We sell programmable gadgets to people who learn and build with AI at home and in class. A contract maker will build our next product, a desktop expressive companion robot that talks, listens, looks and gestures; it neither walks nor grasps.

1. Volume is 10,000 a year. Aim for 350 euros ex works, electronics included.
2. At rest, with its antennas up, it fits a circle of 175 mm and stands no taller than 450 mm. It weighs at most 1.65 kg.
3. It turns to face people up to 140° to either side, and makes a 140° turn in under a second.
4. Its head tilts sideways and nods at least 35° each way, turns 55° each way against the body, and rises and sinks over 45 mm. It carries no payload.
5. Two antennas move independently, from upright to drooping below level. Bumped 40 mm aside at the tip, they spring back.
6. People will pick it up by its body. That must not load the drive that turns it. It stands safely on a desk 5° out of level, wherever the head is.
7. It speaks, tells whether a voice comes from left or right, and sees at least 90° from side to side in front.
8. Our software runs on a Compute Module 4 (55 x 40 mm, holes on 48 x 33). Our adapter gives 7.3 V and 5 A through a 5.5 x 2.5 plug with a 12 mm grip. We also need a USB-C port.
9. It runs half an hour without the adapter. One switch cuts all the drives and can be reached whichever way the robot faces.
10. Use is indoors, dry, at 10 to 35 °C. It will be tested to IEC 62368-1.
11. Repair takes screwdrivers and no soldering iron.

The maker has presses, CNC machining, plastic and rubber moulding, a toolroom, die casting, wire and tube forming, sheet metal, extrusion and 3D printing, a board assembly line, painting and anodising, and the usual catalogue suppliers.

**Design reasoning**

**Where the weight goes**

Items 2, 4 and 6 pull against each other: a head that moves a lot, on a small base that must not tip. So the head has to be light, and whatever is heavy belongs low. I allow 0.34 kg for the head with its antennas.

The obvious neck is a stack of three servos: turn, nod, tilt. With its pivot 63 mm under the head's middle, a nod of 35° asks 0.34 x 9.81 x 0.063 x sin 35° = 0.12 N m of one servo. The small plastic-geared bus servos that the price allows are good for about 0.1 N m continuously and 0.52 at stall. The stack also can't lift the head. A slide under it would add a fourth drive to the neck and more weight up high.

I choose six cranks with six rods instead. All six servos stay in the body and share the load, and together they give nod, tilt, turn, lift and shift. With the rods the moving mass is about 0.4 kg; an even share is 0.4 x 9.81 / 6 x 0.04 = 0.026 N m. The sharing isn't even, because the rods meet the head in a short pattern that has to pass inside the body's collar. I estimate 0.04 N m at rest.

**Cranks inside a 155 mm barrel**

The body is 155 across. The servos stand in three pairs at 120°, shafts level and pointing outward, 95 above the desk. A crank of 40 swinging from -48° to +80° moves its end through 40 x (sin 80° + sin 48°) = 69 mm. With 85 mm rods about 60 of that reaches the head in a straight lift.

The balls sit on the inner side of the cranks. There a crank's end reaches a radius of 70, and the wall's inner face is at 73.5. On the outer side the rod eyes would reach about 76 and hit it. Two side cranks need to dip further, to -70°, so the carrier has windows for them.

At stall a crank pushes with 0.52 / 0.04 = 13 N. A 3 mm stainless rod buckles at about 1 kN, so its ends and handling set its size. The cranks are blanked from 2.5 mm aluminium. They are symmetrical, so one die makes all six, which serves the price better than milled arms. The rod ends are bought with balls that tilt 42°, and are swaged on in a jig that sets length and twist.

At the top the balls screw to a die-cast aluminium plate. Six steel screws under reversing load want metal threads, and a casting gives the hollow post, the lower keel and the flange in one piece. The aft pair sits highest; the other four hang 11 lower, behind the collar.

**Turning without loading the servo or winding up the leads**

The yaw servo stands in the foot with its disc on the axis. Left to its own bearing, it would take every tilt and lift. A thin ball bearing of 85 x 110 x 13 goes round it. At 270 g it is a heavy part, but it sits low, and its bore leaves room for leads and a cable tray. A moulded ring clamps the outer race to the foot's housing and another clamps the inner race to the turntable. When someone lifts the body, the foot hangs from the bearing.

About 1.12 kg turns, at a radius of gyration of 65 mm or less: 0.0047 kg m². The servo's rated 0.18 N m gives 38 rad/s², so it reaches its 480°/s in 0.2 s and covers 140° in about 0.5 s.

A slip ring for power, servo bus and USB would be dear. Three flat leads stand on edge in a smooth tray instead, in a U-turn that rolls about 52° each way. Two lugs stop the body at ±165°, before the leads are taut.

**A foot for plug, battery and finger**

The plug's axis is 6.7 above the desk. Its 12 mm grip then clears the desk by 0.7 and the turning body, whose rim is at 13, by 0.3. That fixes the foot's height on 3 mm pads. The switch is in the foot too. Its paddle reaches 6.7 beyond the body's lower edge, so a finger finds it whichever way the robot faces.

Nine stalled servos would draw (8 x 1.5 + 1.8) x 5 = 69 W; the adapter gives 36.5. The controller therefore holds the total to 4.8 A by lowering the servos' voltage, and the Compute Module runs from a separate converter. For the battery I take two lithium iron phosphate cells, 6.4 V and 2 Ah, with a protection board, for the safety test's sake. Each source is fused at 5 A.

**Head and antennas**

The head shells are 1.9 thick against 2.2 in the body, to spare the neck. The camera looks out between two dummy eyes, with its lens 0.3 ahead of its hood so that nothing cuts the view. Four microphones in a row under the crown span 72 mm, or 0.21 ms of sound. A fan behind the module blows through slots in the rear shell. The speaker sits in the body and sounds through the open collar; it has a sealed back, as nothing round it would serve as a baffle.

Each antenna is a spring wire on its servo's disc. A level shaft would sweep the wire into the head. So the shaft leans outward and rises 35°, with the wire bent 55° from it. Half a turn takes the antenna from upright to 20° below level. Six turns of coil near the root make it yield.

**Making and assembling it**

At 10,000 a year moulds pay for nearly all the plastic. The pieces round the bearing and the neck's servos are PC-ABS; the foot and the visible shells are ABS. Screw bosses moulded under the upper shell's overhang would sink into its face, so four small blocks are glued in.

Assembly runs upward. The foot is filled and takes the bearing's housing; then come the turntable with its bearing, the lower shell, the carrier, servos and cranks. The head plate goes on with its rods, and the barrel is lowered over it and screwed from below. The face is built on the bench and screwed to the plate; the back closes it. Leads are threaded plug first.

**Check against the brief**

- Cost: not costed; quotes for parts and labour have to be summed against the 350 euros before release. Stamped cranks, small plastic-geared servos and the cable loop serve it.
- Size: met, 155 across of 175 and 246 + 37 + 115 = 398 high of 450. Mass: met, 1,480 g of 1,650.
- Body turn: met on range, since the controller uses 160° of the 165. The 0.5 s is worked without drag from leads and bearing; to be tested. With the head 75 off centre, the 1.9 m/s² that keeps the robot from tipping slows the turn: at 4.5 rad/s and 15 rad/s² the head feels 1.9, and 140° takes 2.44 / 4.5 + 4.5 / 15 = 0.84 s; to be tested too.
- Head: I estimate 40° of nod and tilt, 65° of turn and 55 mm of lift clear of the collar; to be tested. Large tilts need the head to shift as it tilts.
- Antennas: droop met. The 40 mm bump takes about 1.8 N and, in the wire's tightest bend, about 530 MPa, where spring wire this thin yields above 1,000. Round the shaft that is 1.8 x 0.094 = 0.17 N m, under the servo's 0.21 at stall; met for a brief knock.
- Lifting: the pull runs through both clamped races. The servo's disc is screwed to the turntable too, so it stays unloaded only if its shaft has more end play than the bearing; to be tested, and if it hasn't, the joint between disc and turntable must be made free endwise. Standing: with the head tipped back 40° and shifted 25, its middle is some 75 off centre. That moves the centre of mass 18 mm, and 5° at 120 height another 10. With four pads the line between pad centres would be 31 out, which leaves 3 mm on paper, too little for a head that jerks about. So the foot has nine pads on a 44 mm radius, at most 45° apart and clear of the plug's opening and the foot's screws: the line lies 44 x cos 22.5° = 41 out and leaves 13 mm on paper. With 0.4 kg moving 0.25 m up, that is used up at 1.48 x 9.81 x 0.013 / (0.4 x 0.25) = 1.9 m/s², so the controller keeps a far-out head below this, in turns of the body too. To be tested, with fast moves too.
- Voice side: to be tested. One row can't tell front from back until the head turns. Speech: to be tested. View: met; the camera's 120° is its diagonal, and from side to side it sees about 102°, over the 90° asked.
- Module, USB-C and switch: met; the controller board has holes on 48 x 33, and the port and the switch, which feeds every drive, are in the foot. Adapter: met on power; its grip clears the turning body by only 0.3, so the tolerances from foot to rim have to be added up, and the rim raised if they take more; the fit is to be tested.
- Running time: 12.8 Wh at an assumed 20 W, less a tenth for losses, is 35 minutes; to be tested.
- Room temperature range and IEC 62368-1: to be tested. For the latter, the flame class of the ABS and PC-ABS round battery and boards must be fixed first.
- Repair: met. Button heads and socket set screws would need hex keys, and plain cable ties would have to be cut in deeper jobs. So the screws in metal threads have cross-recessed heads, the whips' set screws are slotted, and the ties open again. Pan heads are 0.7 taller and 0.3 wider than button heads. At the cranks they stay inside the radius of 70 that the ends reach; at the upper balls they would hit the upper shell when the head tilts far, so the screws there have low heads, 1 high and 4.5 wide. These clear an eye tilted 42° by 4.2 x cos 42° - 2.25 x sin 42° - 1.3 = 0.3. Swaged rods are replaced whole.

Some weak spots stay open. There are no brakes, so the head may sink onto the collar when power is cut; the force on a finger caught there is still to be worked out, and the buyer asked whether this will do. The last 3° nose down, beyond the 35° asked, take an estimated 0.11 N m, just over the rated torque, and mixed poses up to 0.32; the controller must only pass through these. The six cranks can't be set freely: near some dead points two rods fight and a servo would stall, and with a side crank at -70° its rod meets the carrier. The controller has to keep out of both. The antennas sweep a cone and don't fold flat. And 139 screws are a lot of labour.

design.py (build123d, millimetres) builds the pieces and their assembly, and ends with product, the parts list, where each made piece names the folder of its shop programs. Part 1 of 3:

FILE: design.py
import math
from functools import cache

from build123d import *


# ---- All mouldings
WALL = 2.2
DRAFT, LEAST_DRAFT = 1, 0.6
SHUT_OFF, LEAST_SHUT_OFF = 4, 3  # lean of an edge along which cavity and core shut on each other
CORNER, THIN_CORNER = 1, 0.8  # inside radii: between full walls, and between thinner ones
GATE_ROOM = 0.7  # for a gate's vestige
REVEAL, LIP = 0.3, 2.2  # the seams: shadow gap, and height of the tongue
LIP_PLAY, BODY_LIP_PLAY = 0.15, 0.45  # a side
BOSS, PILOT, CLEAR, COUNTERBORE = 5, 2, 2.8, 5.4  # for 2.5 screws
SMALL_BOSS, SMALL_PILOT, SMALL_CLEAR = 4, 1.6, 2.3  # for 2 mm screws
RIB = 1.3

# ---- Bus servo, DYNAMIXEL X330 case
SERVO_W, SERVO_L, SERVO_D, SERVO_NOSE = 20, 34, 23, 9.5
SERVO_TAIL = SERVO_L - SERVO_NOSE
SERVO_HOLES = [(x, y) for y in (7.5, -22.5) for x in (-8, 8)]  # on 16 x 30
SERVO_PILOT_DEPTH = 7  # case and disc have plain pilots for 2 mm thread-forming screws
SERVO_PORT = (7.5, -7, -19)  # middle of each side socket
DISC_D, DISC_H, DISC_PCD, DISC_SEAT = 16, 3, 12, 2.5  # the last is the thickness of what is screwed on
INDEX_R = 6.5  # the mark on the disc, at the encoder's zero

# ---- Barrel socket 5.5 x 2.5
DC_SOCKET_PIN = 2.45  # centre pin
DC_SOCKET_MOUTH = 6.4  # opening for the plug
DC_SOCKET_WIDE = 9  # body width
DC_SOCKET_HIGH = 11  # height of the front block
DC_SOCKET_BLOCK = 3.5  # length of the front block
DC_SOCKET_LEN = 14.5  # body length
DC_SOCKET_FRONT = 13.7  # from the origin to the front face
DC_SOCKET_AXIS = 6.5  # the plug's axis above the board
DC_SOCKET_DEEP = 9.5  # depth that the plug enters
DC_SOCKET_SLEEVE = 6  # from the origin forward to the sleeve's terminal
DC_SOCKET_SIDE = [4.7, 3]  # the switch's terminal: sideways, forward
DC_SOCKET_TAB = [2.4, 0.4, 3.5]  # terminals: width, thickness, length below the board
DC_SOCKET_SLOT = (3, 1)  # plated slots in the board

# ---- Foot
FOOT_Z, FOOT_R, FOOT_TOP_R, FOOT_SHOWS = 2.2, 56, 61, 13
FLOOR_Z = FOOT_Z + WALL
FLOOR_R, RIM_INSIDE = FOOT_R - 1.3, FOOT_TOP_R - WALL - 0.3  # the wall's inner face, at the floor and at the rim
PAD_D, PAD_T, PAD_CIRCLE = 12, 3, 44
PAD_ANGLES = (22.5, 45, 90, 135, 180, 225, 270, 315, 337.5)  # at most 45 apart, against tipping, and clear of the plug's opening and the foot's screws
FOOT_SCREWS = [(x, y) for x in (-23.5, 23.5) for y in (-44, 44)]  # from the sole into the bearing housing
BEARING_BORE, BEARING_OD, BEARING_W, BEARING_CORNER, BEARING_Z = 85, 110, 13, 1.1, 30  # 61817
BEARING_TOP = BEARING_Z + BEARING_W
BEARING_LAND = 2.5  # what a shoulder covers of a ring
SEAT_RIBS = [s * a for a in (33, 75, 100, 127, 165) for s in (1, -1)]
RING_T, RING_SCREW_R, RING_SCREWS = 2, 58.2, (45, 135, 225, 315)
YAW_STOP, STOP_RADII, STOP_H = 165, (52.7, 55.4), 2.3  # a lug on the bearing clamp meets one under the deck
YAW_SERVO_Z = FLOOR_Z + WALL + SERVO_D
YAW_SERVO = Pos(0, 0, YAW_SERVO_Z) * Rot(0, 0, 90)
BATTERY_L, BATTERY_W, BATTERY_H, BATTERY_X = 68, 37, 19, -28.7  # two 18650 cells with their protection board
BATTERY_TOP = FLOOR_Z + BATTERY_H
CUSHION_X, CUSHION_SIZE, CUSHION_SQUEEZE = -25, (10, 26, 6), 1.6  # foam under the keeper's ribs takes up a pack of up to 20.5
KEEPER_T, KEEPER_SCREWS = 2, [(-6.3, -16), (-6.3, 16)]
TRAY_Z, TRAY_R, TRAY_HOLE, TRAY_RIM, TRAY_WALL = 35.6, 34, 23, 9.4, 1.6  # the keeper's top is the tray of the yaw loop
TRAY_NOTCH = (-3, 19)  # its corner; here the leads come up
TIE_BORE, TIE_W, TIE_FINGER = 10, 2.5, (4, 2.5)  # the last: what a tie is drawn round with the leads
FOOT_TIE = (1.5, 27, TRAY_Z + 2.4)
POWER_Z, BOARD_T = 13.2, 1.6  # the plug's axis lies 6.7 over the desk and 6.3 under the body
POWER_FRONT, POWER_NOTCH, POWER_R, POWER_TONGUE_R, POWER_TONGUE_W, POWER_W = 14, (27, 25), 51.5, 57.5, 52, 78
POWER_HOLES = [(24, -35), (24, 35), (52, -7.7)]
JACK_AT = (41.8, 0)  # its centre terminal; it hangs under the board
JACK_SLOTS = [(0, 0, 90), (DC_SOCKET_SLEEVE, 0, 90), (DC_SOCKET_SIDE[1], -DC_SOCKET_SIDE[0], 0)]  # x, y, angle: centre pin, sleeve, switch
PLUG_ROOM = 13  # for the grip of a 5.5 x 2.5 plug, 12 at most
SWITCH_R, SWITCH_ANGLE, SWITCH_SIZE = 47.5, 37, (6.6, 12.7, 7.4)
KNOB, KNOB_L, KNOB_DROP, KNOB_TRAVEL = 3, 6.8, 4.5, 3
PADDLE_SLEEVE, PADDLE_GRIP, PADDLE_L, PADDLE_BLADE = 5.4, 5.5, 18, 2.2  # it stands out from under the body, for a fingertip
LAMP_R, LAMP_ANGLES, LAMP_SIZE, LAMP_D, LAMP_DROP = 51.8, (12.5, 18.5, 24.5), (6.4, 4.6, 7.3), 3, 5  # charging, battery low, on
USB_AT, USB_SIZE, USB_EAR_T = (46, -16.5), (16, 12, 6), 1.5  # USB-C
USB_EARS = [(-3, -8.5), (-3, 8.5)]

# ---- Turning body
TABLE_TOP, TABLE_R, TABLE_WELL = 47.8, 45, 17
DECK_Z = TABLE_TOP + WALL
CABLE_WAY = (-19, 14, 21)  # x, length and width of the hole that passes the leads with their plugs
TABLE_PINS = [(24, 0), (-12, 21)]
PIN_D = 3
BODY_R, SEAM_Z = 77.5, 67
BOWL = [(63.4, FOOT_SHOWS), (66, 15.5), (70, 24), (73.8, 38), (76.4, 53), (77.3, 61.5), (BODY_R, SEAM_Z - REVEAL)]  # radius, z
BOWL_INSIDE = [(64.9, 17), (67.9, 24.5), (71.6, 38), (74.2, 53), (74.9, SEAM_Z - REVEAL)]
SKIRT_R, SKIRT_T, TROUGH_R = 62, 1.8, 0.6  # the last rounds the floor between skirt and bowl
SHELL_SCREW_R, SHELL_ANGLES, RECESS_D, RECESS_TOP, TUBE_D = 70.5, (45, 135, 225, 315), 6.4, 37, 8
BLOCK_W, BLOCK_H, BLOCK_T = 10, 11, 1.6  # the shell's screws go into glued blocks: bosses moulded under its overhang would sink into its face
BLOCK_LOW, BLOCK_BACK = LIP + 0.5, (75.16, 74.86)  # where a block's back begins, and its radius there and at the top
BARREL = [(SEAM_Z, BODY_R, BODY_R, BODY_R), (108, 76, 76.5, 76.5), (153, 75.5, 70, 72), (197, 56, 37, 55)]  # control rows: z, and the reach to the front, back and sides
COLLAR = [(-72, 193), (-35, 185.5), (5, 175), (42, 164), (72, 147)]  # x, z
COLLAR_ROUND = 0.8

# ---- Neck
PAIRS = (0, 120, 240)
SHAFT_Z, SHAFT_OFFSET, SERVO_FACE = 95, SERVO_W / 2, 39
SERVO_BACK, SERVO_FOOT, SERVO_TOP = SERVO_FACE - SERVO_D, SHAFT_Z - SERVO_TAIL, SHAFT_Z + SERVO_NOSE
CRANK_L, CRANK_HUB, CRANK_TIP, CRANK_BORE = 40, 19, 8, 4
SETTING_HOLE = 2  # a pin through it into the case's outer top hole sets the crank while its zero is stored
LEGS = [(a, s) for a in PAIRS for s in (1, -1)]  # azimuth of the shaft, and the way that the crank points
SIDE_LEGS = (3, 4)
CRANK_LOW, SIDE_CRANK_LOW, CRANK_HIGH = -48, -70, 80  # from level
CRANK_WAY, CRANK_WAY_TOP = (38.5, 23, 13, 11), 65  # windows for the side cranks' lowest reach: out, along, and their sizes
ROD_L, ROD_D, ROD_GRIP = 85, 3, 6
EYE_D, EYE_W, BALL_D, SHANK_D, SHANK_L = 13, 2.6, 8, 5, 15
NECK_D, NECK_L, UPPER_NECK_L, NECK_OUT = 3.8, 5.5, 6.5, 4.2
BALL_CONE = 4.6  # an upper ball's foot is a cone that finds its countersink
BALL_PLANE = SERVO_FACE + DISC_H - NECK_L
CARRIER_R, CARRIER_T, POCKET_WALL, POCKET_TOP = 41.3, 2, 1.6, 81
POCKET_RIBS, POCKET_ROUND = (-7.5, 2.5), 2  # the ribs that the servos stand on, from a pocket's middle; its outer corners
CARRIER_WAY = 13.2  # from the axis to the sides of the opening between the pockets
CARRIER_SCREWS = [(Rot(0, 0, a) * Pos(35.5, s * 14)).position for a in PAIRS for s in (1, -1)]
SERVO_SCREW_SEAT, SUNK_HEAD = 1.7, 3.8  # two countersunk screws draw each servo against its pocket's outer wall
TOWER_R, TOWER_D = 35, 6
CLAMP_R, CLAMP_T, CLAMP_HOLE, CLAMP_DRAW = 27, 2, 22, 0.2  # the last: how far the screws bend a clamp down
BODY_TIE = (-21.5, 0, SERVO_TOP + 5.5)
SPEAKER_W, SPEAKER_PITCH, SPEAKER_DEEP, SPEAKER_Z, SPEAKER_FLANGE = 40, 33, 18, SERVO_TOP + 22, 0.8
SPEAKER_BACK = [(15, -SPEAKER_DEEP), (15, -14), (17.5, -11), (19.5, 0)]  # radius, z: its closed back keeps the sound of the cone's two sides apart

# ---- Head, about the middle of its seam; the face looks along -x
HEAD_AT, HEAD_PITCH = (11, 0, 246), 3
HEAD = Pos(HEAD_AT) * Rot(0, HEAD_PITCH, 0)
HEAD_SEAM = (0, 70, 51.5, 52.5)  # control rows: x, half width, height above, height below
FACE_ROWS = [HEAD_SEAM, (-30, 69.5, 51, 52), (-51, 68, 50.5, 50.5), (-58, 67, 49, 38), (-64, 22, 45, 42), (-64, 5, 5, 5)]
BACK_ROWS = [HEAD_SEAM, (14, 69.5, 50, 52), (32, 67, 40, 50.5), (43, 60, 37, 45), (56, 31, 15, 27), (56, 5, 5, 5)]
HEAD_WALL = 1.9  # thinner than the body's, to spare the neck
FULL_ABOVE, FULL_BELOW = 2.9, 2.6  # exponents of the cross-section
PLATE_BALL_Z, PAIR_HALF = -63, 7
KEEL_BALL_Z = -74  # the four forward balls hang behind the collar
PLATE_PAIRS = [(12, 0), (-29, 24.5), (-29, -24.5)]  # middle of each pair of balls
AFT_SEAT_RISE, KEEL_DRAFT = 12, 5  # the seats lean so that each ball works about the middle of its tilt
SEAT_H, SEAT_HALF, SEAT_T = 7, 3.5, 6
POST, POST_BOTTOM, POST_WALL = [(PLATE_PAIRS[0][0] - UPPER_NECK_L + 0.1, 12), (5, 21), (3, 24), (-15.5, 24)], -69, 2.2
POST_BROW = [(-14.9, -63), (-14, -58), (-11.5, -53)]  # its front edge: x, z
POST_GROOVE, ARCH_R = (-9.5, -55), 7.2  # x and upper end of the groove in each flank; the arches over the aft eyes
FLANK_HOLES = [(0.3, -63.5, 4.6), (0.3, -56, 0)]
FLANK_HOLE, POST_RIB_Y = 2, 13
PLATE_FLANGE = [(4, 33), (-26, 33)]
PLATE_Z, PLATE_T, PLATE_EAR, PLATE_SCREW_Z = -43, 2, 7, -35
FRONT_EAR_Y, REAR_EAR_Y, REAR_EAR_X = 20, 9, 14
KEEL_Z, KEEL_TOP = KEEL_BALL_Z - SEAT_H / 2 + 0.5, KEEL_BALL_Z + SEAT_H / 2 + 0.5
HEAD_TIE = (-4.5, 0, -50)
FRONT_NOTCH = [(1, 25.6), (-12.3, 24.8)]  # the sides of both notches lean over 3 degrees, for the shut-off
REAR_NOTCH = [(-LIP - 1, 25.7), (3.3, 25.3), (5.8, 21.4), (6.4, 15.4), (15, 14.9)]
TOP_SCREW_X, TOP_SCREW_Z, REAR_BORE = -34, 33, 6.2
VENTS, VENT_PITCH, VENT_W, VENT_H = 7, 5, 2, 20
EYE_X, EYE_Y, EYE_Z, EYE_YAW = -60.5, 35.5, 1.5, 12
BIG_EYE, SMALL_EYE = 40, 30  # domes
EYES = [(-1, BIG_EYE), (1, SMALL_EYE)]
RIM_W, RIM_LIP, DOME_T, DOME_RISE = 2, 1.5, 1.5, 0.19  # the last as a share of the diameter
DOME_FLAT = 0.5  # a flat on the flange, behind the rim's lip, keeps the gate's vestige off the frame
FRAME_BACK, FRAME_EAR_T, EYE_EAR_OUT, CAP_T = -47, 2, 6.5, 1.6
BRIDGE_FRONT, BRIDGE_BACK, BRIDGE_H, BRIDGE_D, LENS_HOLE = -66, -60, 4, 18, 8
CAMERA_X, CAMERA_T = -57.5, 1.1
CAMERA_HOLES = [(y, EYE_Z + z) for y in (-10.5, 10.5) for z in (0, 12.5)]  # Camera Module 3
HOLDER_X, HOLDER_T, HOLDER_W, HOLDER_SCREWS = -52.5, 1.8, 25, [(0, 22), (0, -14.5)]
CONTROLLER_X, CONTROLLER_Z, CONTROLLER_SIZE, CONTROLLER_HOLES = -38, 1, (106, 56), (44, 48)
CONTROLLER = Plane.YZ.location * Pos(0, CONTROLLER_Z, CONTROLLER_X)
MODULE_SIZE, MODULE_HOLES, MODULE_GAP, MODULE_T = (55, 40), (48, 33), 3, 1.2  # Compute Module 4 on the 3 mm stack, which leaves 1.5 under it
CHIP_W, CHIP_H = 15, 2.4  # its processor, a BCM2711
THERMAL_PAD_T, THERMAL_PAD_SQUEEZE = 1, 0.2  # the sink's posts seat on the module, and a soft pad fills the gap over the processor
MODULE_PLUGS = [(-2.5, 16.96), (-2.5, -16.96)]  # its two Hirose DF40 of 100 pins, off the middle of its holes
RADIO_SOCKET, RADIO_NOTCH = (25.5, -5), 7  # U.FL; its plug is pressed on through a notch in the sink
SINK_BASE, SINK_FINS, FAN_W, FAN_T, FAN_PITCH = 1.5, 5.5, 30, 10, 24
MIC_X, MIC_Z, MIC_T, MIC_SIZE = -10.5, 41, 1, (13, 96)
MIC_PORTS, MIC_SCREWS, MIC_PORT_D = (-36, -12, 12, 36), (-24, 24), 1.4
GASKET_D, GASKET_BORE, GASKET_T, GASKET_SQUEEZE = 5, 1.6, 1.5, 0.5  # foam seals each sound port to the board
COVER_L, COVER_HALF, COVER_KEY, MIC_RIB_Y = 20, 39.5, 35, 46.5  # half width at the board's height, slope of its ends
COVER_GATE, COVER_GATE_Z = (3, 0.8), 49.3  # the gate lies low on its front edge: width and depth, and its underside

# ---- Antennas
WHIP_ROOT = (7.3, 64, 37.4)
WHIP_SPLAY, WHIP_RISE = 55, 35  # the shaft: outward from aft, and upward
WHIP_LEAN, WHIP_L, WIRE = 0.7, 115, 1.8
WHIP_TAIL, WHIP_HOLE = 15, 1.9  # the tail runs down the hub's stem
COIL_R, COIL_PITCH, COIL_TURNS, COIL_START, COIL_BEND = 5, 3.3, 6, 5.4, 2.2
TIP_D, TIP_L, TIP_END = 4.4, 12, 1.5
TIP_PLAY = 0.05  # for the glue
HUB_L, STEM_D, STEM_HOLE, STEM_DEPTH = 18, 5.6, 6.8, 11
HUB_BOSS, SET_SCREW_Z = 7.4, 5.2
BRACKET_T, BRACKET_R, BRACKET_FROM, BRACKET_BEND = 1.2, 1.2, 18.5, 29
BRACKET_W, BRACKET_FOOT_W, BRACKET_NECK, BRACKET_LEG, BRACKET_HOLES = 24, 37, 3, 13, (14, 8)

# ---- Sockets on the boards: length, width, height; then piece, x, y, angle
SOCKETS = {"Battery socket": (14.9, 5.8, 7), "Power socket": (12.4, 5.8, 7), "Servo socket": (10, 3.8, 6), "Small socket": (6, 4.5, 6), "Fan socket": (4.5, 3.5, 4.5), "Data socket": (8.9, 3.2, 7)}
POWER_SOCKETS = [("Battery socket", 18.5, -22.5, 90), ("Power socket", 18.5, 22.3, 90)]
CONTROLLER_SOCKETS = [("Power socket", -42, -23, 0), *[("Servo socket", x, y, 90) for x, y in ((48.5, -19), (48.5, -7.5), (48.5, 7.5), (48.5, 19), (-48.5, 7.5), (-48.5, 19))],
                      ("Small socket", 14, 24.2, 0), ("Fan socket", -14, 24.2, 0), ("Data socket", 12.5, -24.2, 0)]  # supply; aft pair, yaw; right pair, right antenna; left pair, left antenna; speaker; fan; USB
CAMERA_SOCKET, MIC_SOCKET = (-6, -23.4), (-4.8, 23.6)  # flat cables, both on the board's open side

ON = (Align.CENTER, Align.CENTER, Align.MIN)
UNDER = (Align.CENTER, Align.CENTER, Align.MAX)


def slope(angle):
    return math.tan(math.radians(angle))


def pin(d, tip, root, draft=LEAST_DRAFT):
    """A boss or a cored hole along z: d across at its tip, growing with the draft toward its root."""
    way = Plane((0, 0, tip), z_dir=(0, 0, root - tip))
    length = abs(root - tip)
    return Solid.make_cone(d / 2, d / 2 + length * slope(draft), length, way) if draft else Solid.make_cylinder(d / 2, length, way)


def pilot(d, mouth, floor):
    """The cored hole for a thread-forming screw: d across at its mouth."""
    return pin(d, mouth, floor, -LEAST_DRAFT)


def pad(length, width, tip, root, draft=LEAST_DRAFT):
    """A rib or a window along z, drafted like a pin."""
    grow = 2 * abs(root - tip) * slope(draft)
    ends = [(tip, length / 2, width / 2), (root, (length + grow) / 2, (width + grow) / 2)]
    return Solid.make_loft([Wire.make_polygon([(-x, -y, z), (x, -y, z), (x, y, z), (-x, y, z)]) for z, x, y in ends], ruled=True)


def corners(section, *spots):
    """The corners of a sketch that lie at those spots."""
    return [section.vertices().sort_by_distance(spot)[0] for spot in spots]


def level_face(part, z):
    """The largest flat face of a part at that height."""
    return part.faces().filter_by(Plane.XY).filter_by_position(Axis.Z, z - 0.01, z + 0.01).sort_by(SortBy.AREA)[-1]


def around(radius, angles):
    return [Rot(0, 0, a) * Pos(radius, 0) for a in angles]


def grid(x, y):
    return [(i * x / 2, j * y / 2) for i in (-1, 1) for j in (-1, 1)]


def along_x(spots):
    """Places (y, z) in the head whose own z runs aft."""
    return [Plane.YZ.location * Pos(y, z) for y, z in spots]


def both_sides(half):
    return [*half, *[(x, -y) for x, y in reversed(half)]]


def blend(rows, t):
    """The row at t on the smooth curve that the control rows span."""
    n = len(rows) - 1
    return [sum(math.comb(n, k) * t**k * (1 - t) ** (n - k) * row[i] for k, row in enumerate(rows)) for i in range(len(rows[0]))]


DISC_SCREWS = around(DISC_PCD / 2, (45, 135, 225, 315))
SHELL_SCREWS = around(SHELL_SCREW_R, SHELL_ANGLES)
TOWERS = around(TOWER_R, [a + 60 for a in PAIRS])
SWITCH = Rot(0, 0, SWITCH_ANGLE) * Pos(SWITCH_R, 0, POWER_Z)
LAMPS = [Pos(0, 0, POWER_Z) * place for place in around(LAMP_R, LAMP_ANGLES)]


# ================================================================ Foot and yaw joint
def jack_windows():
    """Open toward the desk: a slot that holds the jack's sides, and the room for the plug."""
    face = JACK_AT[0] + DC_SOCKET_FRONT
    return [Pos((inner + FOOT_TOP_R + 2) / 2, 0) * pad(FOOT_TOP_R + 2 - inner, width, FOOT_SHOWS + 1, 0) for inner, width in ((face - DC_SOCKET_LEN - 0.3, DC_SOCKET_WIDE + 0.1), (face + 0.2, PLUG_ROOM))]


def port_windows():
    """Open toward the rim: USB-C, the switch's paddle and the three lamps."""
    windows = [(Pos(0, USB_AT[1]), 48.5, USB_SIZE[1] + 0.8, FLOOR_Z - 0.6), (Rot(0, 0, SWITCH_ANGLE), 53, PADDLE_SLEEVE + KNOB_TRAVEL + 0.8, FLOOR_Z + 0.6),
               *[(Rot(0, 0, a), 54, LAMP_D + 0.4, POWER_Z - LAMP_DROP - LAMP_D / 2 - 0.2) for a in LAMP_ANGLES]]
    return [place * Pos((inner + FOOT_TOP_R + 2) / 2, 0) * pad(FOOT_TOP_R + 2 - inner, width, sill, FOOT_SHOWS + 1) for place, inner, width, sill in windows]


USB_SCREWS = [Pos(USB_AT) * Pos(ear) for ear in USB_EARS]
USB_EAR_Z = FLOOR_Z + USB_SIZE[2] - USB_EAR_T


def make_foot():
    with BuildPart() as foot:
        with BuildSketch(Plane.XZ) as wall:
            Polygon((0, FOOT_Z), (FOOT_R, FOOT_Z), (FOOT_TOP_R, FOOT_SHOWS), (RIM_INSIDE, FOOT_SHOWS), (FLOOR_R, FLOOR_Z), (0, FLOOR_Z), align=None)
            fillet(wall.vertices().filter_by(lambda v: v.X > 1 and v.Y < FOOT_SHOWS - 1), 1.2)
        revolve(axis=Axis.Z)
        with Locations(around(RIM_INSIDE - 0.9, (54, 88, 180, -88, -54))):  # lugs that centre the housing
            add(pad(1.7, 4, FOOT_SHOWS + 1.5, FOOT_SHOWS - 4))
        with Locations(FOOT_SCREWS):
            add(pin(TUBE_D, FOOT_SHOWS, FLOOR_Z, DRAFT))
            add(pin(COUNTERBORE - 0.2, FOOT_SHOWS - 2.5, 0, DRAFT), mode=Mode.SUBTRACT)
            add(pin(CLEAR, 0, FOOT_SHOWS, 0), mode=Mode.SUBTRACT)
        with Locations([Rot(0, 0, 90) * Pos(p) for p in SERVO_HOLES]):  # the yaw servo stands on four hollow pads
            add(pin(7, FLOOR_Z + WALL, FLOOR_Z, DRAFT))
            add(pin(4.6, FLOOR_Z, 0, DRAFT), mode=Mode.SUBTRACT)
            add(pin(SMALL_CLEAR, 0, FLOOR_Z + WALL, 0), mode=Mode.SUBTRACT)
        with Locations([(BATTERY_X, s * (BATTERY_L / 2 + 1.2)) for s in (1, -1)]):  # battery fences
            add(pad(22, 1.5, FLOOR_Z + 9, FLOOR_Z))
        with Locations(KEEPER_SCREWS):  # hollow posts for the battery keeper
            add(pin(BOSS + 0.5, BATTERY_TOP, FLOOR_Z, DRAFT))
            add(pilot(PILOT, BATTERY_TOP, BATTERY_TOP - 8), mode=Mode.SUBTRACT)
            add(pin(2.8, BATTERY_TOP - 10, 0, DRAFT), mode=Mode.SUBTRACT)
        for spots, top in (([Pos(p) for p in POWER_HOLES], POWER_Z), (USB_SCREWS, USB_EAR_Z)):
            with Locations(spots):
                add(pin(SMALL_BOSS + 0.2, top, FLOOR_Z, DRAFT))
                add(pilot(SMALL_PILOT, top, top - 5.5), mode=Mode.SUBTRACT)
        add(jack_windows() + port_windows(), mode=Mode.SUBTRACT)
        with Locations(around(PAD_CIRCLE, PAD_ANGLES)):
            add(pin(PAD_D + 0.6, PAD_T, 0, 3), mode=Mode.SUBTRACT)
    return foot.part


def keeper_wells(grow=0):
    return [Pos(spot) * pin(COUNTERBORE + grow, BATTERY_TOP + KEEPER_T - grow / 2, TRAY_Z + 1, DRAFT) for spot in KEEPER_SCREWS]


def make_battery_keeper():
    """It holds the battery down, and its top is the smooth tray in which the leads roll as the body turns."""
    under = TRAY_Z - KEEPER_T
    with BuildPart() as keeper:
        with BuildSketch(Plane.XZ) as section:
            rim_root = (TRAY_R - TRAY_WALL - 0.2, TRAY_Z)
            Polygon((TRAY_HOLE / 2, under), (TRAY_R, under), (TRAY_R - 0.2, TRAY_Z + TRAY_RIM), (TRAY_R - TRAY_WALL, TRAY_Z + TRAY_RIM), rim_root, (TRAY_HOLE / 2, TRAY_Z), align=None)
            fillet(corners(section, rim_root), THIN_CORNER)
        revolve(axis=Axis.Z)
        with Locations(KEEPER_SCREWS):
            add(pin(TUBE_D, BATTERY_TOP, under, DRAFT))
        with Locations([(-21.5, s * 10) for s in (1, -1)]):  # ribs that press into the battery's cushion
            add(pad(19, RIB, BATTERY_TOP + CUSHION_SIZE[2] - CUSHION_SQUEEZE, under))
        with Locations((SERVO_TAIL - 5, 0)):  # and one on the yaw servo
            add(pad(RIB, 12, YAW_SERVO_Z, under))
        roots = level_face(keeper, under).inner_wires().sort_by(SortBy.LENGTH)[:-1]  # of posts and ribs; the longest is the tray's hole
        fillet([edge for root in roots for edge in root.edges()], CORNER / 2)
        with Locations((TRAY_NOTCH[0] + TRAY_R / 2, TRAY_NOTCH[1] + TRAY_R / 2)):
            add(pad(TRAY_R, TRAY_R, under, TRAY_Z + TRAY_RIM + 1), mode=Mode.SUBTRACT)
        with Locations((FOOT_TIE[0] - 1, FOOT_TIE[1])):  # the leads are tied to this finger
            add(pad(9, TIE_FINGER[0], TRAY_Z, under))
        add(keeper_wells(), mode=Mode.SUBTRACT)
        with Locations(KEEPER_SCREWS):
            add(pin(CLEAR, BATTERY_TOP, TRAY_Z, 0), mode=Mode.SUBTRACT)
    return keeper.part


def make_switch_paddle():
    with BuildPart() as paddle:
        add(pad(PADDLE_SLEEVE - 0.2, PADDLE_SLEEVE - 0.2, PADDLE_GRIP + 1.5, 0))
        add(pad(PADDLE_SLEEVE - 0.5, PADDLE_BLADE, PADDLE_L, PADDLE_GRIP + 1.5))
        fillet(paddle.edges().group_by(Axis.Z)[-1], 0.8)
        add(pad(KNOB - 0.08, KNOB - 0.08, 0, PADDLE_GRIP, 0), mode=Mode.SUBTRACT)  # pressed on the switch's knob
    return paddle.part


HOUSING_EAR_TOP = FOOT_SHOWS + 9


def make_bearing_housing():
    lean = (BEARING_TOP - FOOT_SHOWS) * slope(0.8)
    inner = FOOT_TOP_R - WALL - 0.2
    with BuildPart() as housing:
        with Locations(around(BEARING_OD / 2 + 2.5, SEAT_RIBS)):
            add(pad(5 - 2 * (BEARING_W - 1.5) * slope(DRAFT), RIB - 0.3, BEARING_TOP - 0.6, BEARING_Z, DRAFT))  # they centre the outer ring as it goes down
            add(Pos(-BEARING_LAND / 2, 0) * pad(5 + BEARING_LAND, RIB + 0.3, BEARING_Z, FOOT_SHOWS))
        with Locations(around(RING_SCREW_R, RING_SCREWS)):
            add(pin(BOSS - 0.4, BEARING_TOP, FOOT_SHOWS, 0.8))
        with Locations([Pos(x, y) * Rot(0, 0, math.degrees(math.atan2(y, x))) for x, y in FOOT_SCREWS]):  # ears for the foot's screws
            add([pin(BOSS + 0.4, HOUSING_EAR_TOP, FOOT_SHOWS, DRAFT), Pos(5, 0) * pad(10, WALL - 0.2, HOUSING_EAR_TOP - 0.5, FOOT_SHOWS, DRAFT)])
        with BuildSketch(Plane.XZ):
            Polygon((inner, FOOT_SHOWS), (FOOT_TOP_R, FOOT_SHOWS), (FOOT_TOP_R - lean, BEARING_TOP), (inner + lean, BEARING_TOP), align=None)
        revolve(axis=Axis.Z)
        with Locations(around(RING_SCREW_R, RING_SCREWS)):
            add([pilot(PILOT, BEARING_TOP, BEARING_TOP - 8), pin(2.2, BEARING_TOP - 10, FOOT_SHOWS, 0.8)], mode=Mode.SUBTRACT)
        with Locations(FOOT_SCREWS):
            add(pilot(PILOT, FOOT_SHOWS, HOUSING_EAR_TOP), mode=Mode.SUBTRACT)
    return housing.part


def stop_lug(azimuth, low):
    """One of the two lugs that end the body's turn before the leads are taut."""
    span = 180 - YAW_STOP
    with BuildPart() as lug:
        with BuildSketch(Plane.XZ.rotated((0, 0, azimuth - span / 2))):
            with Locations((STOP_RADII[0], low)):
                Rectangle(STOP_RADII[1] - STOP_RADII[0], STOP_H, align=Align.MIN)
        revolve(axis=Axis.Z, revolution_arc=span)
    return lug.part


def make_bearing_clamp():
    outer, inner = FOOT_TOP_R - 0.2, BEARING_OD / 2 - BEARING_LAND
    with BuildPart() as ring:
        add(pin(2 * outer, RING_T, 0, DRAFT))
        add(pin(2 * inner, 0, RING_T, DRAFT), mode=Mode.SUBTRACT)
        with Locations(around(RING_SCREW_R, RING_SCREWS)):
            add(pin(CLEAR, 0, RING_T, 0), mode=Mode.SUBTRACT)
        with Locations(around(BEARING_OD / 2 + 1.7, (0, 88, 180, -88))):  # keys that centre it on the outer ring
            add(pad(3, 8, -2, 0, DRAFT))
        add(stop_lug(180, RING_T))
    return ring.part


def make_bearing_retainer():
    """It draws the inner ring up against the turntable's shoulders, so that lifting or tipping the body doesn't load the servo."""
    with BuildPart() as ring:
        add(pin(2 * TABLE_R, -RING_T, 0, DRAFT))
        add(pin(2 * (TRAY_R + 0.8), 0, -RING_T, DRAFT), mode=Mode.SUBTRACT)
        with Locations(CARRIER_SCREWS):
            add(pin(CLEAR, -RING_T, 0, 0), mode=Mode.SUBTRACT)
        with Locations(around(BEARING_BORE / 2 - 3.4, [a + 60 for a in PAIRS])):  # keys that centre it in the spigot
            add(pad(1.5, 6, 2.5, 0, DRAFT))
    return ring.part


def cable_way(low, high):
    with BuildPart() as way:
        with BuildSketch(Plane.XY.offset(low)):
            with Locations((CABLE_WAY[0], 0)):
                RectangleRounded(*CABLE_WAY[1:], 3)
        extrude(amount=high - low)
    return way.part


def side_windows():
    out, along, *size = CRANK_WAY
    return [Rot(0, 0, LEGS[k][0]) * Pos(out, LEGS[k][1] * along) * pad(*size, CRANK_WAY_TOP, DECK_Z - 1, LEAST_SHUT_OFF) for k in SIDE_LEGS]


def make_turntable():
    web, seat, bore = TABLE_TOP - WALL, YAW_SERVO_Z + DISC_H, BEARING_BORE / 2
    with BuildPart() as table:
        with BuildSketch(Plane.XZ) as section:  # well for the servo disc, web and spigot
            well_root, spigot_inside, spigot_outside = (TABLE_WELL / 2 + 2.2, web), (bore - 2.35, web), (bore - 0.2, web)
            well_mouth, well_floor = (TABLE_WELL / 2 + 0.2, TABLE_TOP), (TABLE_WELL / 2, seat + DISC_SEAT)
            Polygon((0, seat), (DISC_D / 2 + 0.1, seat), (DISC_D / 2 + 0.5, seat - 1.2), (TABLE_WELL / 2 + 1.9, seat - 1.2), well_root,
                    spigot_inside, (bore - 2.1, BEARING_Z + 1), (bore - 0.9, BEARING_Z + 1), (bore - 0.4, BEARING_Z + 2), spigot_outside,
                    (TABLE_R, web), (TABLE_R + 0.05, TABLE_TOP), well_mouth, well_floor, (0, seat + DISC_SEAT), align=None)
            fillet(corners(section, well_root, spigot_inside, spigot_outside), CORNER)
            fillet(corners(section, well_mouth), CORNER + 2)
            fillet(corners(section, well_floor), CORNER / 2)  # the screws' heads leave no more room
        revolve(axis=Axis.Z)
        with PolarLocations(bore - 0.7, 12, 15):  # ribs that centre it in the bore, under the shoulders that carry the body
            add(pad(1.2 - 2 * (BEARING_W - 3) * slope(LEAST_DRAFT), RIB, BEARING_Z + 3, BEARING_TOP))
            add(Pos(1, 0) * pad(BEARING_LAND + 1.3, RIB + 0.5, BEARING_TOP, web, DRAFT))
        with Locations(CARRIER_SCREWS):  # bosses for the carrier from above and the retainer from below; they run outside the cable tray
            add(pin(BOSS, BEARING_Z + CLAMP_DRAW, web))
            add([pilot(PILOT, TABLE_TOP, TABLE_TOP - 8), pilot(PILOT, BEARING_Z, BEARING_Z + 8)], mode=Mode.SUBTRACT)
        with Locations(TABLE_PINS):
            add(pin(PIN_D - 0.3, DECK_Z + CARRIER_T, TABLE_TOP, DRAFT))
        with Locations(DISC_SCREWS):
            add(pin(SMALL_CLEAR, seat, seat + DISC_SEAT, 0), mode=Mode.SUBTRACT)
        with Locations((0, INDEX_R)):  # the disc's mark shows through this hole
            add(pin(1.6, seat, seat + DISC_SEAT, 0), mode=Mode.SUBTRACT)
        add(cable_way(web, TABLE_TOP), mode=Mode.SUBTRACT)
    return table.part


# ================================================================ Body shells
def make_lower_shell():
    rim, tongue = SEAM_Z - REVEAL, BODY_R - WALL / 2 - BODY_LIP_PLAY
    lean = (TABLE_TOP - FOOT_SHOWS) * slope(0.7)
    with BuildPart() as shell:
        with BuildSketch(Plane.XZ) as section:  # bowl, tongue, and the skirt and deck that stand over the foot
            skirt_root, deck_edge, under_deck = (SKIRT_R + SKIRT_T, BOWL_INSIDE[0][1]), (SKIRT_R + SKIRT_T - lean, DECK_Z), (SKIRT_R - lean, TABLE_TOP)
            with BuildLine():
                Spline(*BOWL)
                Polyline(BOWL[-1], (tongue, rim), (tongue - 0.05, SEAM_Z + LIP), (BOWL_INSIDE[-1][0] + 0.05, SEAM_Z + LIP), BOWL_INSIDE[-1])
                Spline(*BOWL_INSIDE)
                Polyline(BOWL_INSIDE[0], skirt_root, deck_edge, (TABLE_WELL / 2 + 1, DECK_Z), (TABLE_WELL / 2 + 1, TABLE_TOP), under_deck, (SKIRT_R, FOOT_SHOWS), BOWL[0])
            make_face()
            fillet(corners(section, under_deck), CORNER)
            fillet(corners(section, deck_edge), CORNER + SKIRT_T)
            fillet(corners(section, skirt_root, BOWL_INSIDE[0]), TROUGH_R)
        revolve(axis=Axis.Z)
        with BuildPart(mode=Mode.PRIVATE) as tubes:
            with Locations(SHELL_SCREWS):
                add(pin(TUBE_D, SEAM_Z, FOOT_SHOWS))
                add(Pos(3.5, 0) * pad(6, 5, rim - 0.5, FOOT_SHOWS))
            with BuildSketch(Plane.XZ):
                Polygon(*[(r + 1, z) for r, z in BOWL_INSIDE], (BODY_R - WALL, SEAM_Z), (SKIRT_R + 1, SEAM_Z), (SKIRT_R + 1, BOWL_INSIDE[0][1]), align=None)
            revolve(axis=Axis.Z, mode=Mode.INTERSECT)
        add(tubes.part)
        with Locations(SHELL_SCREWS):
            add(pin(RECESS_D, RECESS_TOP, FOOT_SHOWS), mode=Mode.SUBTRACT)
            add(pin(COUNTERBORE - 0.3, SEAM_Z - 2.5, RECESS_TOP), mode=Mode.SUBTRACT)
            add(pin(CLEAR, SEAM_Z - 2.5, SEAM_Z, 0), mode=Mode.SUBTRACT)
        with Locations(CARRIER_SCREWS):
            add(pin(CLEAR, TABLE_TOP, DECK_Z, 0), mode=Mode.SUBTRACT)
        with Locations(TABLE_PINS):
            add(pin(PIN_D, TABLE_TOP, DECK_Z, 0), mode=Mode.SUBTRACT)
        add(cable_way(TABLE_TOP, DECK_Z), mode=Mode.SUBTRACT)
        add(stop_lug(0, TABLE_TOP - STOP_H))
    return shell.part


@cache
def barrel(inset=0):
    """The upper body's skin, or what lies so far inside it; it leans a little forward."""
    rings = []
    for k in range(7):
        row, above = blend(BARREL, k / 6), blend(BARREL, k / 6 + 0.01)
        front, back, half = [size - inset * math.hypot(1, (size - higher) / (above[0] - row[0])) for size, higher in zip(row[1:], above[1:])]
        points = [Vector((back - front) / 2 - (back + front) / 2 * math.sin(n * math.pi / 16), half * math.cos(n * math.pi / 16), row[0]) for n in range(32)]
        rings.append(Wire([Edge.make_spline(points, periodic=True, parameters=list(range(33)))]))
    return Solid.make_loft(rings)


def above_collar(drop=0):
    line = [(x, z - drop) for x, z in COLLAR]
    with BuildPart() as room:
        with BuildSketch(Plane.XZ):
            with BuildLine():
                Spline(*line)
                Polyline(line[-1], (line[-1][0], 220), (line[0][0], 220), line[0])
            make_face()
        extrude(amount=BODY_R + 5, both=True)
    return room.part


def make_upper_shell():
    with BuildPart() as shell:
        add(barrel())
        add(barrel(WALL), mode=Mode.SUBTRACT)
        add(above_collar(), mode=Mode.SUBTRACT)
        fillet(shell.faces().sort_by(Axis.Z)[-1].edges(), COLLAR_ROUND)
        add(pin(2 * BODY_R - WALL - 0.1, SEAM_Z + LIP + 0.2, SEAM_Z - 1, DRAFT), mode=Mode.SUBTRACT)  # rebate for the tongue
        with BuildPart(mode=Mode.PRIVATE) as ribs:  # each screw block lies between two of them, and against the end of a third
            with Locations(around(BODY_R - WALL + 0.5, SHELL_ANGLES)):
                for y, low in ((-BLOCK_W / 2 - 0.8, BLOCK_LOW), (0, BLOCK_H), (BLOCK_W / 2 + 0.8, BLOCK_LOW)):
                    add(Pos(0, y) * pad(3, RIB - 0.2, SEAM_Z + low, SEAM_Z + 45))
            add(barrel(WALL / 2), mode=Mode.INTERSECT)
        add(ribs.part)
    return shell.part


def make_screw_block():
    low, high = BLOCK_BACK
    with BuildPart() as block:
        add(pad(2 * BLOCK_W, BLOCK_W - 0.2, BLOCK_H, BLOCK_LOW))
        with BuildSketch(Plane.XZ):  # its back has the shell's curve
            with Locations((-SHELL_SCREW_R, 0)):
                Polygon((high - BLOCK_T + 0.4, BLOCK_H), (low - BLOCK_T, BLOCK_LOW), (low, BLOCK_LOW), (high, BLOCK_H), align=None)
        revolve(axis=Axis((-SHELL_SCREW_R, 0, 0), (0, 0, 1)), mode=Mode.INTERSECT)
        add([pin(BOSS, BLOCK_H, BLOCK_LOW), pin(BOSS + 0.1, 0, BLOCK_LOW), Pos(BOSS / 2 + 0.3, 0) * pad(2.2, 2.4, BLOCK_H, BLOCK_LOW)])
        add(pilot(PILOT, 0, BLOCK_H), mode=Mode.SUBTRACT)
    return block.part


# ================================================================ Neck
def neck_servo(azimuth, side):
    return Rot(0, 0, azimuth) * Plane((SERVO_FACE, side * SHAFT_OFFSET, SHAFT_Z), x_dir=(0, 1, 0), z_dir=(1, 0, 0)).location


SERVO_SCREWS = [neck_servo(*leg) * Pos(x, y, SERVO_SCREW_SEAT) for leg in LEGS for x, y in SERVO_HOLES[2:]]


def rounded_pad(length, width, tip, root, radius, draft=LEAST_DRAFT):
    """A pad with its four long edges rounded."""
    with BuildPart(mode=Mode.PRIVATE) as block:
        with BuildSketch(Plane.XY.offset(tip)):
            RectangleRounded(length, width, radius)
        extrude(amount=root - tip, taper=-draft)
    return block.part


def pocket_rooms(deep, wide, floor):
    """What is cored out of a pocket: the servos' room, whose round reliefs clear their sharp edges, and the three wells between the ribs."""
    inset = THIN_CORNER * math.sqrt(2)
    rooms = [pad(deep, wide, SERVO_FOOT, POCKET_TOP), *[Pos(spot) * pin(2 * THIN_CORNER, SERVO_FOOT, POCKET_TOP) for spot in grid(deep - inset + 0.2, wide - inset + 0.2)]]
    sides = [-deep / 2, *[x + s * RIB / 2 for x in POCKET_RIBS for s in (-1, 1)], deep / 2]
    for start, end in zip(sides[::2], sides[1::2]):
        well = Pos((start + end) / 2, 0) * rounded_pad(end - start, wide, SERVO_FOOT, floor, THIN_CORNER + 0.3, -LEAST_DRAFT)
        rooms.append(well.fillet(THIN_CORNER, well.edges().group_by(Axis.Z)[0]))
    return rooms


def carrier_moulding():
    top, middle = DECK_Z + CARRIER_T, (SERVO_BACK + SERVO_FACE) / 2
    deep, wide = SERVO_D + 0.1, 2 * SERVO_W + 0.1  # at the servos' feet, where the outer wall touches them
    rooms = pocket_rooms(deep, wide, top)
    with BuildPart() as carrier:
        add(pin(4 * CARRIER_R, DECK_Z, top, 0))
        with Locations(around(middle - 0.05, PAIRS)):  # a pocket for each pair of servos
            add(rounded_pad(deep + 2 * POCKET_WALL + 0.2, wide + 2 * POCKET_WALL + 0.2, POCKET_TOP, top, POCKET_ROUND))
        with Locations(TOWERS):  # hollow towers for the clamp
            add(pin(TOWER_D, SERVO_TOP - CLAMP_DRAW, top, 1.5))
        fillet([edge for root in level_face(carrier, top).inner_wires() for edge in root.edges()], THIN_CORNER)
        with BuildSketch(Plane.XY.offset(DECK_Z)):  # the base's outline
            Circle(TOWER_R + 6)
            with Locations(around(middle, PAIRS)):
                RectangleRounded(2 * (CARRIER_R - middle), 2 * SERVO_W + 6, 1)
            with BuildSketch(mode=Mode.PRIVATE) as way:
                RegularPolygon(CARRIER_WAY, 3, major_radius=False, rotation=60)
                fillet(way.vertices(), 2)
            add(way.sketch, mode=Mode.SUBTRACT)
        extrude(amount=SERVO_TOP - DECK_Z, mode=Mode.INTERSECT)
        with Locations(around(middle - 0.05, PAIRS)):
            add(rooms, mode=Mode.SUBTRACT)
        with Locations(TOWERS):
            add(pin(3.2, SERVO_TOP - 10, DECK_Z, 1.5), mode=Mode.SUBTRACT)
            add(pilot(PILOT, SERVO_TOP, SERVO_TOP - 8.5), mode=Mode.SUBTRACT)
        with Locations(CARRIER_SCREWS):
            add(pin(CLEAR, DECK_Z, top, 0), mode=Mode.SUBTRACT)
        with Locations(TABLE_PINS):
            add(pin(PIN_D, DECK_Z, top, 0), mode=Mode.SUBTRACT)
        add(side_windows(), mode=Mode.SUBTRACT)
    return carrier.part


def countersink(d, bore):
    """A cone of 90 degrees that is d across at z = 0, and runs on a little above it."""
    return Solid.make_cone(bore / 2, d / 2 + 0.7, (d - bore) / 2 + 0.7, Plane.XY.offset((bore - d) / 2))


def make_servo_carrier():
    with BuildPart() as carrier:
        add(carrier_moulding())
        with Locations(SERVO_SCREWS):
            add([countersink(SUNK_HEAD, 2.1), pin(2.1, -SERVO_SCREW_SEAT - 0.5, 0, 0)], mode=Mode.SUBTRACT)
    return carrier.part


def make_servo_clamp():
    top = SERVO_TOP + CLAMP_T
    with BuildPart() as clamp:
        with BuildSketch(Plane.XY.offset(SERVO_TOP)):
            Circle(CLAMP_R)
            with Locations(around(TOWER_R - 8, [a + 60 for a in PAIRS])):
                SlotCenterToCenter(16, 12)
            with Locations(around(SERVO_FACE + 1.7 - 10, PAIRS)):
                RectangleRounded(20, 14, 2)
            Circle(CLAMP_HOLE / 2, mode=Mode.SUBTRACT)
            with Locations((-CLAMP_HOLE / 2, 0)):
                RectangleRounded(CLAMP_HOLE, 17, 5, mode=Mode.SUBTRACT)
        extrude(amount=CLAMP_T)
        with Locations(around(SERVO_BACK - 0.85, PAIRS) + around(SERVO_FACE + 0.85, PAIRS)):  # lips that hold each pair's top from both sides
            add(pad(1.5, 8, SERVO_TOP - 3, SERVO_TOP, DRAFT))
        with Locations((BODY_TIE[0] - 3.2, 0)):  # the neck leads are tied to this finger
            add(pad(TIE_FINGER[1] - 0.1, TIE_FINGER[0] - 0.1, BODY_TIE[2] + 3, top))
        with Locations(TOWERS):
            add(pin(CLEAR, SERVO_TOP, top, 0), mode=Mode.SUBTRACT)
        with Locations(grid(SPEAKER_PITCH, SPEAKER_PITCH)):
            add(pin(BOSS, SPEAKER_Z, top))
            add(pilot(PILOT, SPEAKER_Z, SPEAKER_Z - 10), mode=Mode.SUBTRACT)
            add(pin(2.4, SPEAKER_Z - 11.5, SERVO_TOP), mode=Mode.SUBTRACT)
    return clamp.part


def crank_outline():
    lean = math.asin((CRANK_HUB - CRANK_TIP) / 2 / CRANK_L)
    with BuildSketch() as outline:
        with BuildLine():
            hub = (CRANK_HUB / 2 * math.sin(lean), CRANK_HUB / 2 * math.cos(lean))
            tip = (CRANK_L + CRANK_TIP / 2 * math.sin(lean), CRANK_TIP / 2 * math.cos(lean))
            ThreePointArc(hub, (-CRANK_HUB / 2, 0), (hub[0], -hub[1]))
            Line((hub[0], -hub[1]), (tip[0], -tip[1]))
            ThreePointArc((tip[0], -tip[1]), (CRANK_L + CRANK_TIP / 2, 0), tip)
            Line(tip, hub)
        make_face()
    return outline.sketch


CRANK_HOLES = [(0, 0, CRANK_BORE), (CRANK_L, 0, CLEAR), (round(math.hypot(*SERVO_HOLES[0]), 2), 0, SETTING_HOLE), *[(p.position.X, p.position.Y, SMALL_CLEAR) for p in DISC_SCREWS]]


def make_crank():
    with BuildPart() as crank:
        extrude(crank_outline(), amount=DISC_SEAT, dir=(0, 0, 1))
        for x, y, d in CRANK_HOLES:
            with Locations((x, y, DISC_SEAT)):
                Hole(d / 2)
    return crank.part


ROD_CUT = ROD_L - 2 * (SHANK_L - ROD_GRIP)


def make_rod():
    with BuildPart() as rod:
        Cylinder(ROD_D / 2, ROD_CUT, align=ON)
        chamfer(rod.edges().filter_by(GeomType.CIRCLE), 0.3)
    return rod.part


def plate_balls():
    """The six balls on the head plate, each with z along its screw, pointing out."""
    return [Pos(*PLATE_PAIRS[k // 2], KEEL_BALL_Z if a else PLATE_BALL_Z) * Rot(0, 0, a) * Pos(0, s * PAIR_HALF) * Rot(0, 90 + (KEEL_DRAFT if a else -AFT_SEAT_RISE), 0) for k, (a, s) in enumerate(LEGS)]


def keel_corner(along, inset=0):
    """A point on the flank that carries the right pair of balls, or so far inside it."""
    return tuple((Pos(PLATE_PAIRS[1]) * Rot(0, 0, PAIRS[1]) * Pos(-UPPER_NECK_L - inset, along)).position)[:2]


def drafted(half, level, low, high, grow=0, draft=DRAFT):
    """A symmetric outline, true to size at that level, that widens upward with the draft."""
    rim = Wire.make_polygon(both_sides(half))
    return Solid.make_loft([Pos(0, 0, z) * rim.offset_2d(grow + (z - level) * slope(draft), kind=Kind.INTERSECTION) for z in (low, high)], ruled=True)


KEEL_TIP, KEEL_ROOT = PAIR_HALF + SEAT_HALF, -PAIR_HALF - SEAT_HALF + 1.5

PLATE_TOP = PLATE_Z + PLATE_T


def keel():
    return drafted([(-4, 23.3), keel_corner(KEEL_ROOT), keel_corner(KEEL_TIP)], KEEL_BALL_Z + 0.6, KEEL_Z, POST_BOTTOM + 0.5, 0, KEEL_DRAFT)


def plate_rooms():
    """What is cored from above: the hollow of the post, the way of the leads and their plugs through it, and the room over the keel."""
    back, side = POST[0][0] - POST_WALL, POST[-1][1] - POST_WALL
    hollow = drafted([(back - 0.2, 12), (back - 0.6, 20), (1.8, side - 0.4), (-20, side - 0.4)], KEEL_TOP, PLATE_BALL_Z + SEAT_H / 2 - 1.5, PLATE_TOP + 1)
    way = drafted([(POST[0][0] - SEAT_T, 12), (-3, 17), (-11, 18), keel_corner(KEEL_ROOT, SEAT_T), keel_corner(KEEL_TIP - 1, SEAT_T)], KEEL_BALL_Z, KEEL_Z - 1, PLATE_TOP + 1)
    with BuildPart() as front:
        with BuildSketch(Plane.XZ):
            with BuildLine():
                ThreePointArc(*POST_BROW)
                Polyline(POST_BROW[-1], (POST_BROW[-1][0] + 0.7, PLATE_TOP + 1), (CONTROLLER_X - 6, PLATE_TOP + 1), (CONTROLLER_X - 6, KEEL_TOP), (POST_BROW[0][0] - 0.4, KEEL_TOP), POST_BROW[0])
            make_face()
        extrude(amount=PLATE_FLANGE[0][1], both=True)
        add(drafted([(0, POST[-1][1] + 0.5), keel_corner(KEEL_ROOT - 1, -0.7), keel_corner(KEEL_TIP + 4, -0.7), (CONTROLLER_X - 3, 11)], KEEL_TOP, KEEL_TOP - 1, PLATE_TOP + 2, 0, LEAST_SHUT_OFF), mode=Mode.INTERSECT)
    return [hollow, way, front.part]


def tie_post():
    return Pos(HEAD_TIE[0] + 3.2, 0) * pad(TIE_FINGER[1] - 0.2, TIE_FINGER[0] - 0.2, HEAD_TIE[2] + 3, POST_BOTTOM, LEAST_DRAFT)


FLANK_PLACES = [(Plane((x, s * (POST[-1][1] + (z - PLATE_BALL_Z) * slope(DRAFT)), z), z_dir=(0, s, 0)).location, sink) for x, z, sink in FLANK_HOLES for s in (1, -1)]


def head_plate_casting():
    ear_top = PLATE_SCREW_Z + PLATE_EAR / 2
    with BuildPart() as plate:
        add(drafted(POST, PLATE_BALL_Z, POST_BOTTOM, PLATE_Z))  # the post carries the aft pair of balls, the keel under it the four others
        add(keel())
        with BuildSketch(Plane.XY.offset(PLATE_Z)):  # the flange inside the head
            Polygon(*both_sides([(REAR_EAR_X + 0.5, 22), *PLATE_FLANGE, (CONTROLLER_X - 0.5, FRONT_EAR_Y + PLATE_EAR / 2 + 0.5)]), align=None)
        extrude(amount=PLATE_T, taper=2)
        with BuildPart(mode=Mode.PRIVATE) as arches:
            with Locations([((POST[0][0] - 1.5 + REAR_EAR_X) / 2, s * POST_RIB_Y) for s in (1, -1)]):
                add(pad(REAR_EAR_X - POST[0][0] + 1.5, 1.8, PLATE_BALL_Z + 4.5, PLATE_Z, DRAFT))
            with Locations((PLATE_PAIRS[0][0] - 1.5, 0, PLATE_BALL_Z)):
                Cylinder(ARCH_R, 4 * POST_RIB_Y, rotation=(90, 0, 0), mode=Mode.SUBTRACT)
        add(arches.part)
        add(plate_rooms(), mode=Mode.SUBTRACT)
        add(tie_post())
        with Locations([(POST_GROOVE[0], s * POST[-1][1]) for s in (1, -1)]):
            add(pad(1.8, 2.2, POST_GROOVE[1], KEEL_Z - 1), mode=Mode.SUBTRACT)
        with Locations([(CONTROLLER_X + PLATE_T / 2, s * FRONT_EAR_Y) for s in (1, -1)]):
            add(pad(PLATE_T - PLATE_EAR * slope(LEAST_DRAFT), PLATE_EAR, ear_top, PLATE_TOP))
        with Locations([(REAR_EAR_X - 2.5, s * REAR_EAR_Y) for s in (1, -1)]):
            add(pad(5 - PLATE_EAR * slope(LEAST_DRAFT), PLATE_EAR, ear_top, PLATE_TOP))
    return plate.part


def make_head_plate():
    with BuildPart() as plate:
        add(head_plate_casting())
        with Locations([ball * Pos(0, 0, -UPPER_NECK_L) for ball in plate_balls()]):
            add([pin(2.5, -SEAT_T - 1.5, 0, 0), countersink(BALL_CONE, 2.5)], mode=Mode.SUBTRACT)  # M2.5, tapped through
        for place, sink in FLANK_PLACES:
            with Locations(place):
                add([pin(FLANK_HOLE, -3, 0.1, 0), *([countersink(sink, FLANK_HOLE)] if sink else [])], mode=Mode.SUBTRACT)
        with Locations(along_x([(s * FRONT_EAR_Y, PLATE_SCREW_Z) for s in (1, -1)])):
            add(pin(CLEAR, CONTROLLER_X - 1, CONTROLLER_X + PLATE_T + 1, 0), mode=Mode.SUBTRACT)
        with Locations(along_x([(s * REAR_EAR_Y, PLATE_SCREW_Z) for s in (1, -1)])):
            add(pin(2.5, REAR_EAR_X - 6, REAR_EAR_X + 1, 0), mode=Mode.SUBTRACT)  # M2.5
    return plate.part


# ================================================================ Head shells
def head_section(x, half, above, below):
    points = []
    for k in range(32):
        across, up = math.sin(k * math.pi / 16), -math.cos(k * math.pi / 16)
        full = FULL_ABOVE if up > 0 else FULL_BELOW
        reach = (abs(across) ** full + abs(up) ** full) ** (-1 / full)
        points.append(Vector(x, half * across * reach, (above if up > 0 else below) * up * reach))
    return Wire([Edge.make_spline(points, periodic=True, parameters=list(range(33)))])


@cache
def head_skin(way, inset=0):
    """The front (-1) or rear (1) half of the head, or what lies so far inside it."""
    rows = FACE_ROWS if way < 0 else BACK_ROWS
    shrink = [1 - inset / abs(size) for size in (rows[-1][0], *HEAD_SEAM[1:])]
    rows = [[size * by for size, by in zip(row, shrink)] for row in rows]
    return Solid.make_loft([head_section(*blend(rows, k / 14)) for k in range(15)])


def seam_plug(x0, inset0, x1, inset1):
    """A short slice with the seam's outline, for tongue and rebate."""
    return Solid.make_loft([head_section(x, *[size - inset for size in HEAD_SEAM[1:]]) for x, inset in ((x0, inset0), (x1, inset1))], ruled=True)


@cache
def plain_face():
    with BuildPart() as shell:
        add(head_skin(-1))
        add(head_skin(-1, HEAD_WALL), mode=Mode.SUBTRACT)
        split(bisect_by=Plane.YZ.offset(-REVEAL), keep=Keep.BOTTOM)
        add(seam_plug(-LIP, HEAD_WALL / 2 + 0.04, 1, HEAD_WALL / 2 - 0.02), mode=Mode.SUBTRACT)
    return shell.part


def cover_key(play=0):
    """The microphone cover's place in the crown: a keystone that widens upward and toward the seam."""
    def end(x, half):
        wide = half + 20 * slope(COVER_KEY)
        return Wire.make_polygon([(x, -half, MIC_Z), (x, half, MIC_Z), (x, wide, MIC_Z + 20), (x, -wide, MIC_Z + 20)])
    return Solid.make_loft([end(play - COVER_L, COVER_HALF - play), end(2, COVER_HALF - play + (COVER_L + 2) * slope(SHUT_OFF))], ruled=True)


def neck_notch(way):
    outline = FRONT_NOTCH if way < 0 else REAR_NOTCH
    with BuildPart() as notch:
        with BuildSketch(Plane.XY.offset(PLATE_Z - 1)):
            Polygon(*both_sides(outline), align=None)
        extrude(amount=14, dir=(0, 0, -1))
    return notch.part


def eye_seat(side):
    """The plane that a dome's flange lies against: it turns outward with the face, and its z looks forward."""
    return Plane(Pos(EYE_X, side * EYE_Y, EYE_Z) * Rot(0, 0, -side * EYE_YAW) * Rot(0, -90, 0))


def eye_screws(side, dome):
    return [(side * EYE_Y, EYE_Z + s * (dome / 2 + EYE_EAR_OUT)) for s in (1, -1)]


CONTROLLER_SCREWS = [(y, CONTROLLER_Z + z) for y, z in grid(*CONTROLLER_HOLES)]
FRONT_EAR_SCREWS = [(s * FRONT_EAR_Y, PLATE_SCREW_Z) for s in (1, -1)]
REAR_TUBES = [(0, TOP_SCREW_Z, TOP_SCREW_X), *[(s * REAR_EAR_Y, PLATE_SCREW_Z, REAR_EAR_X) for s in (1, -1)]]  # y, z, and x of the end
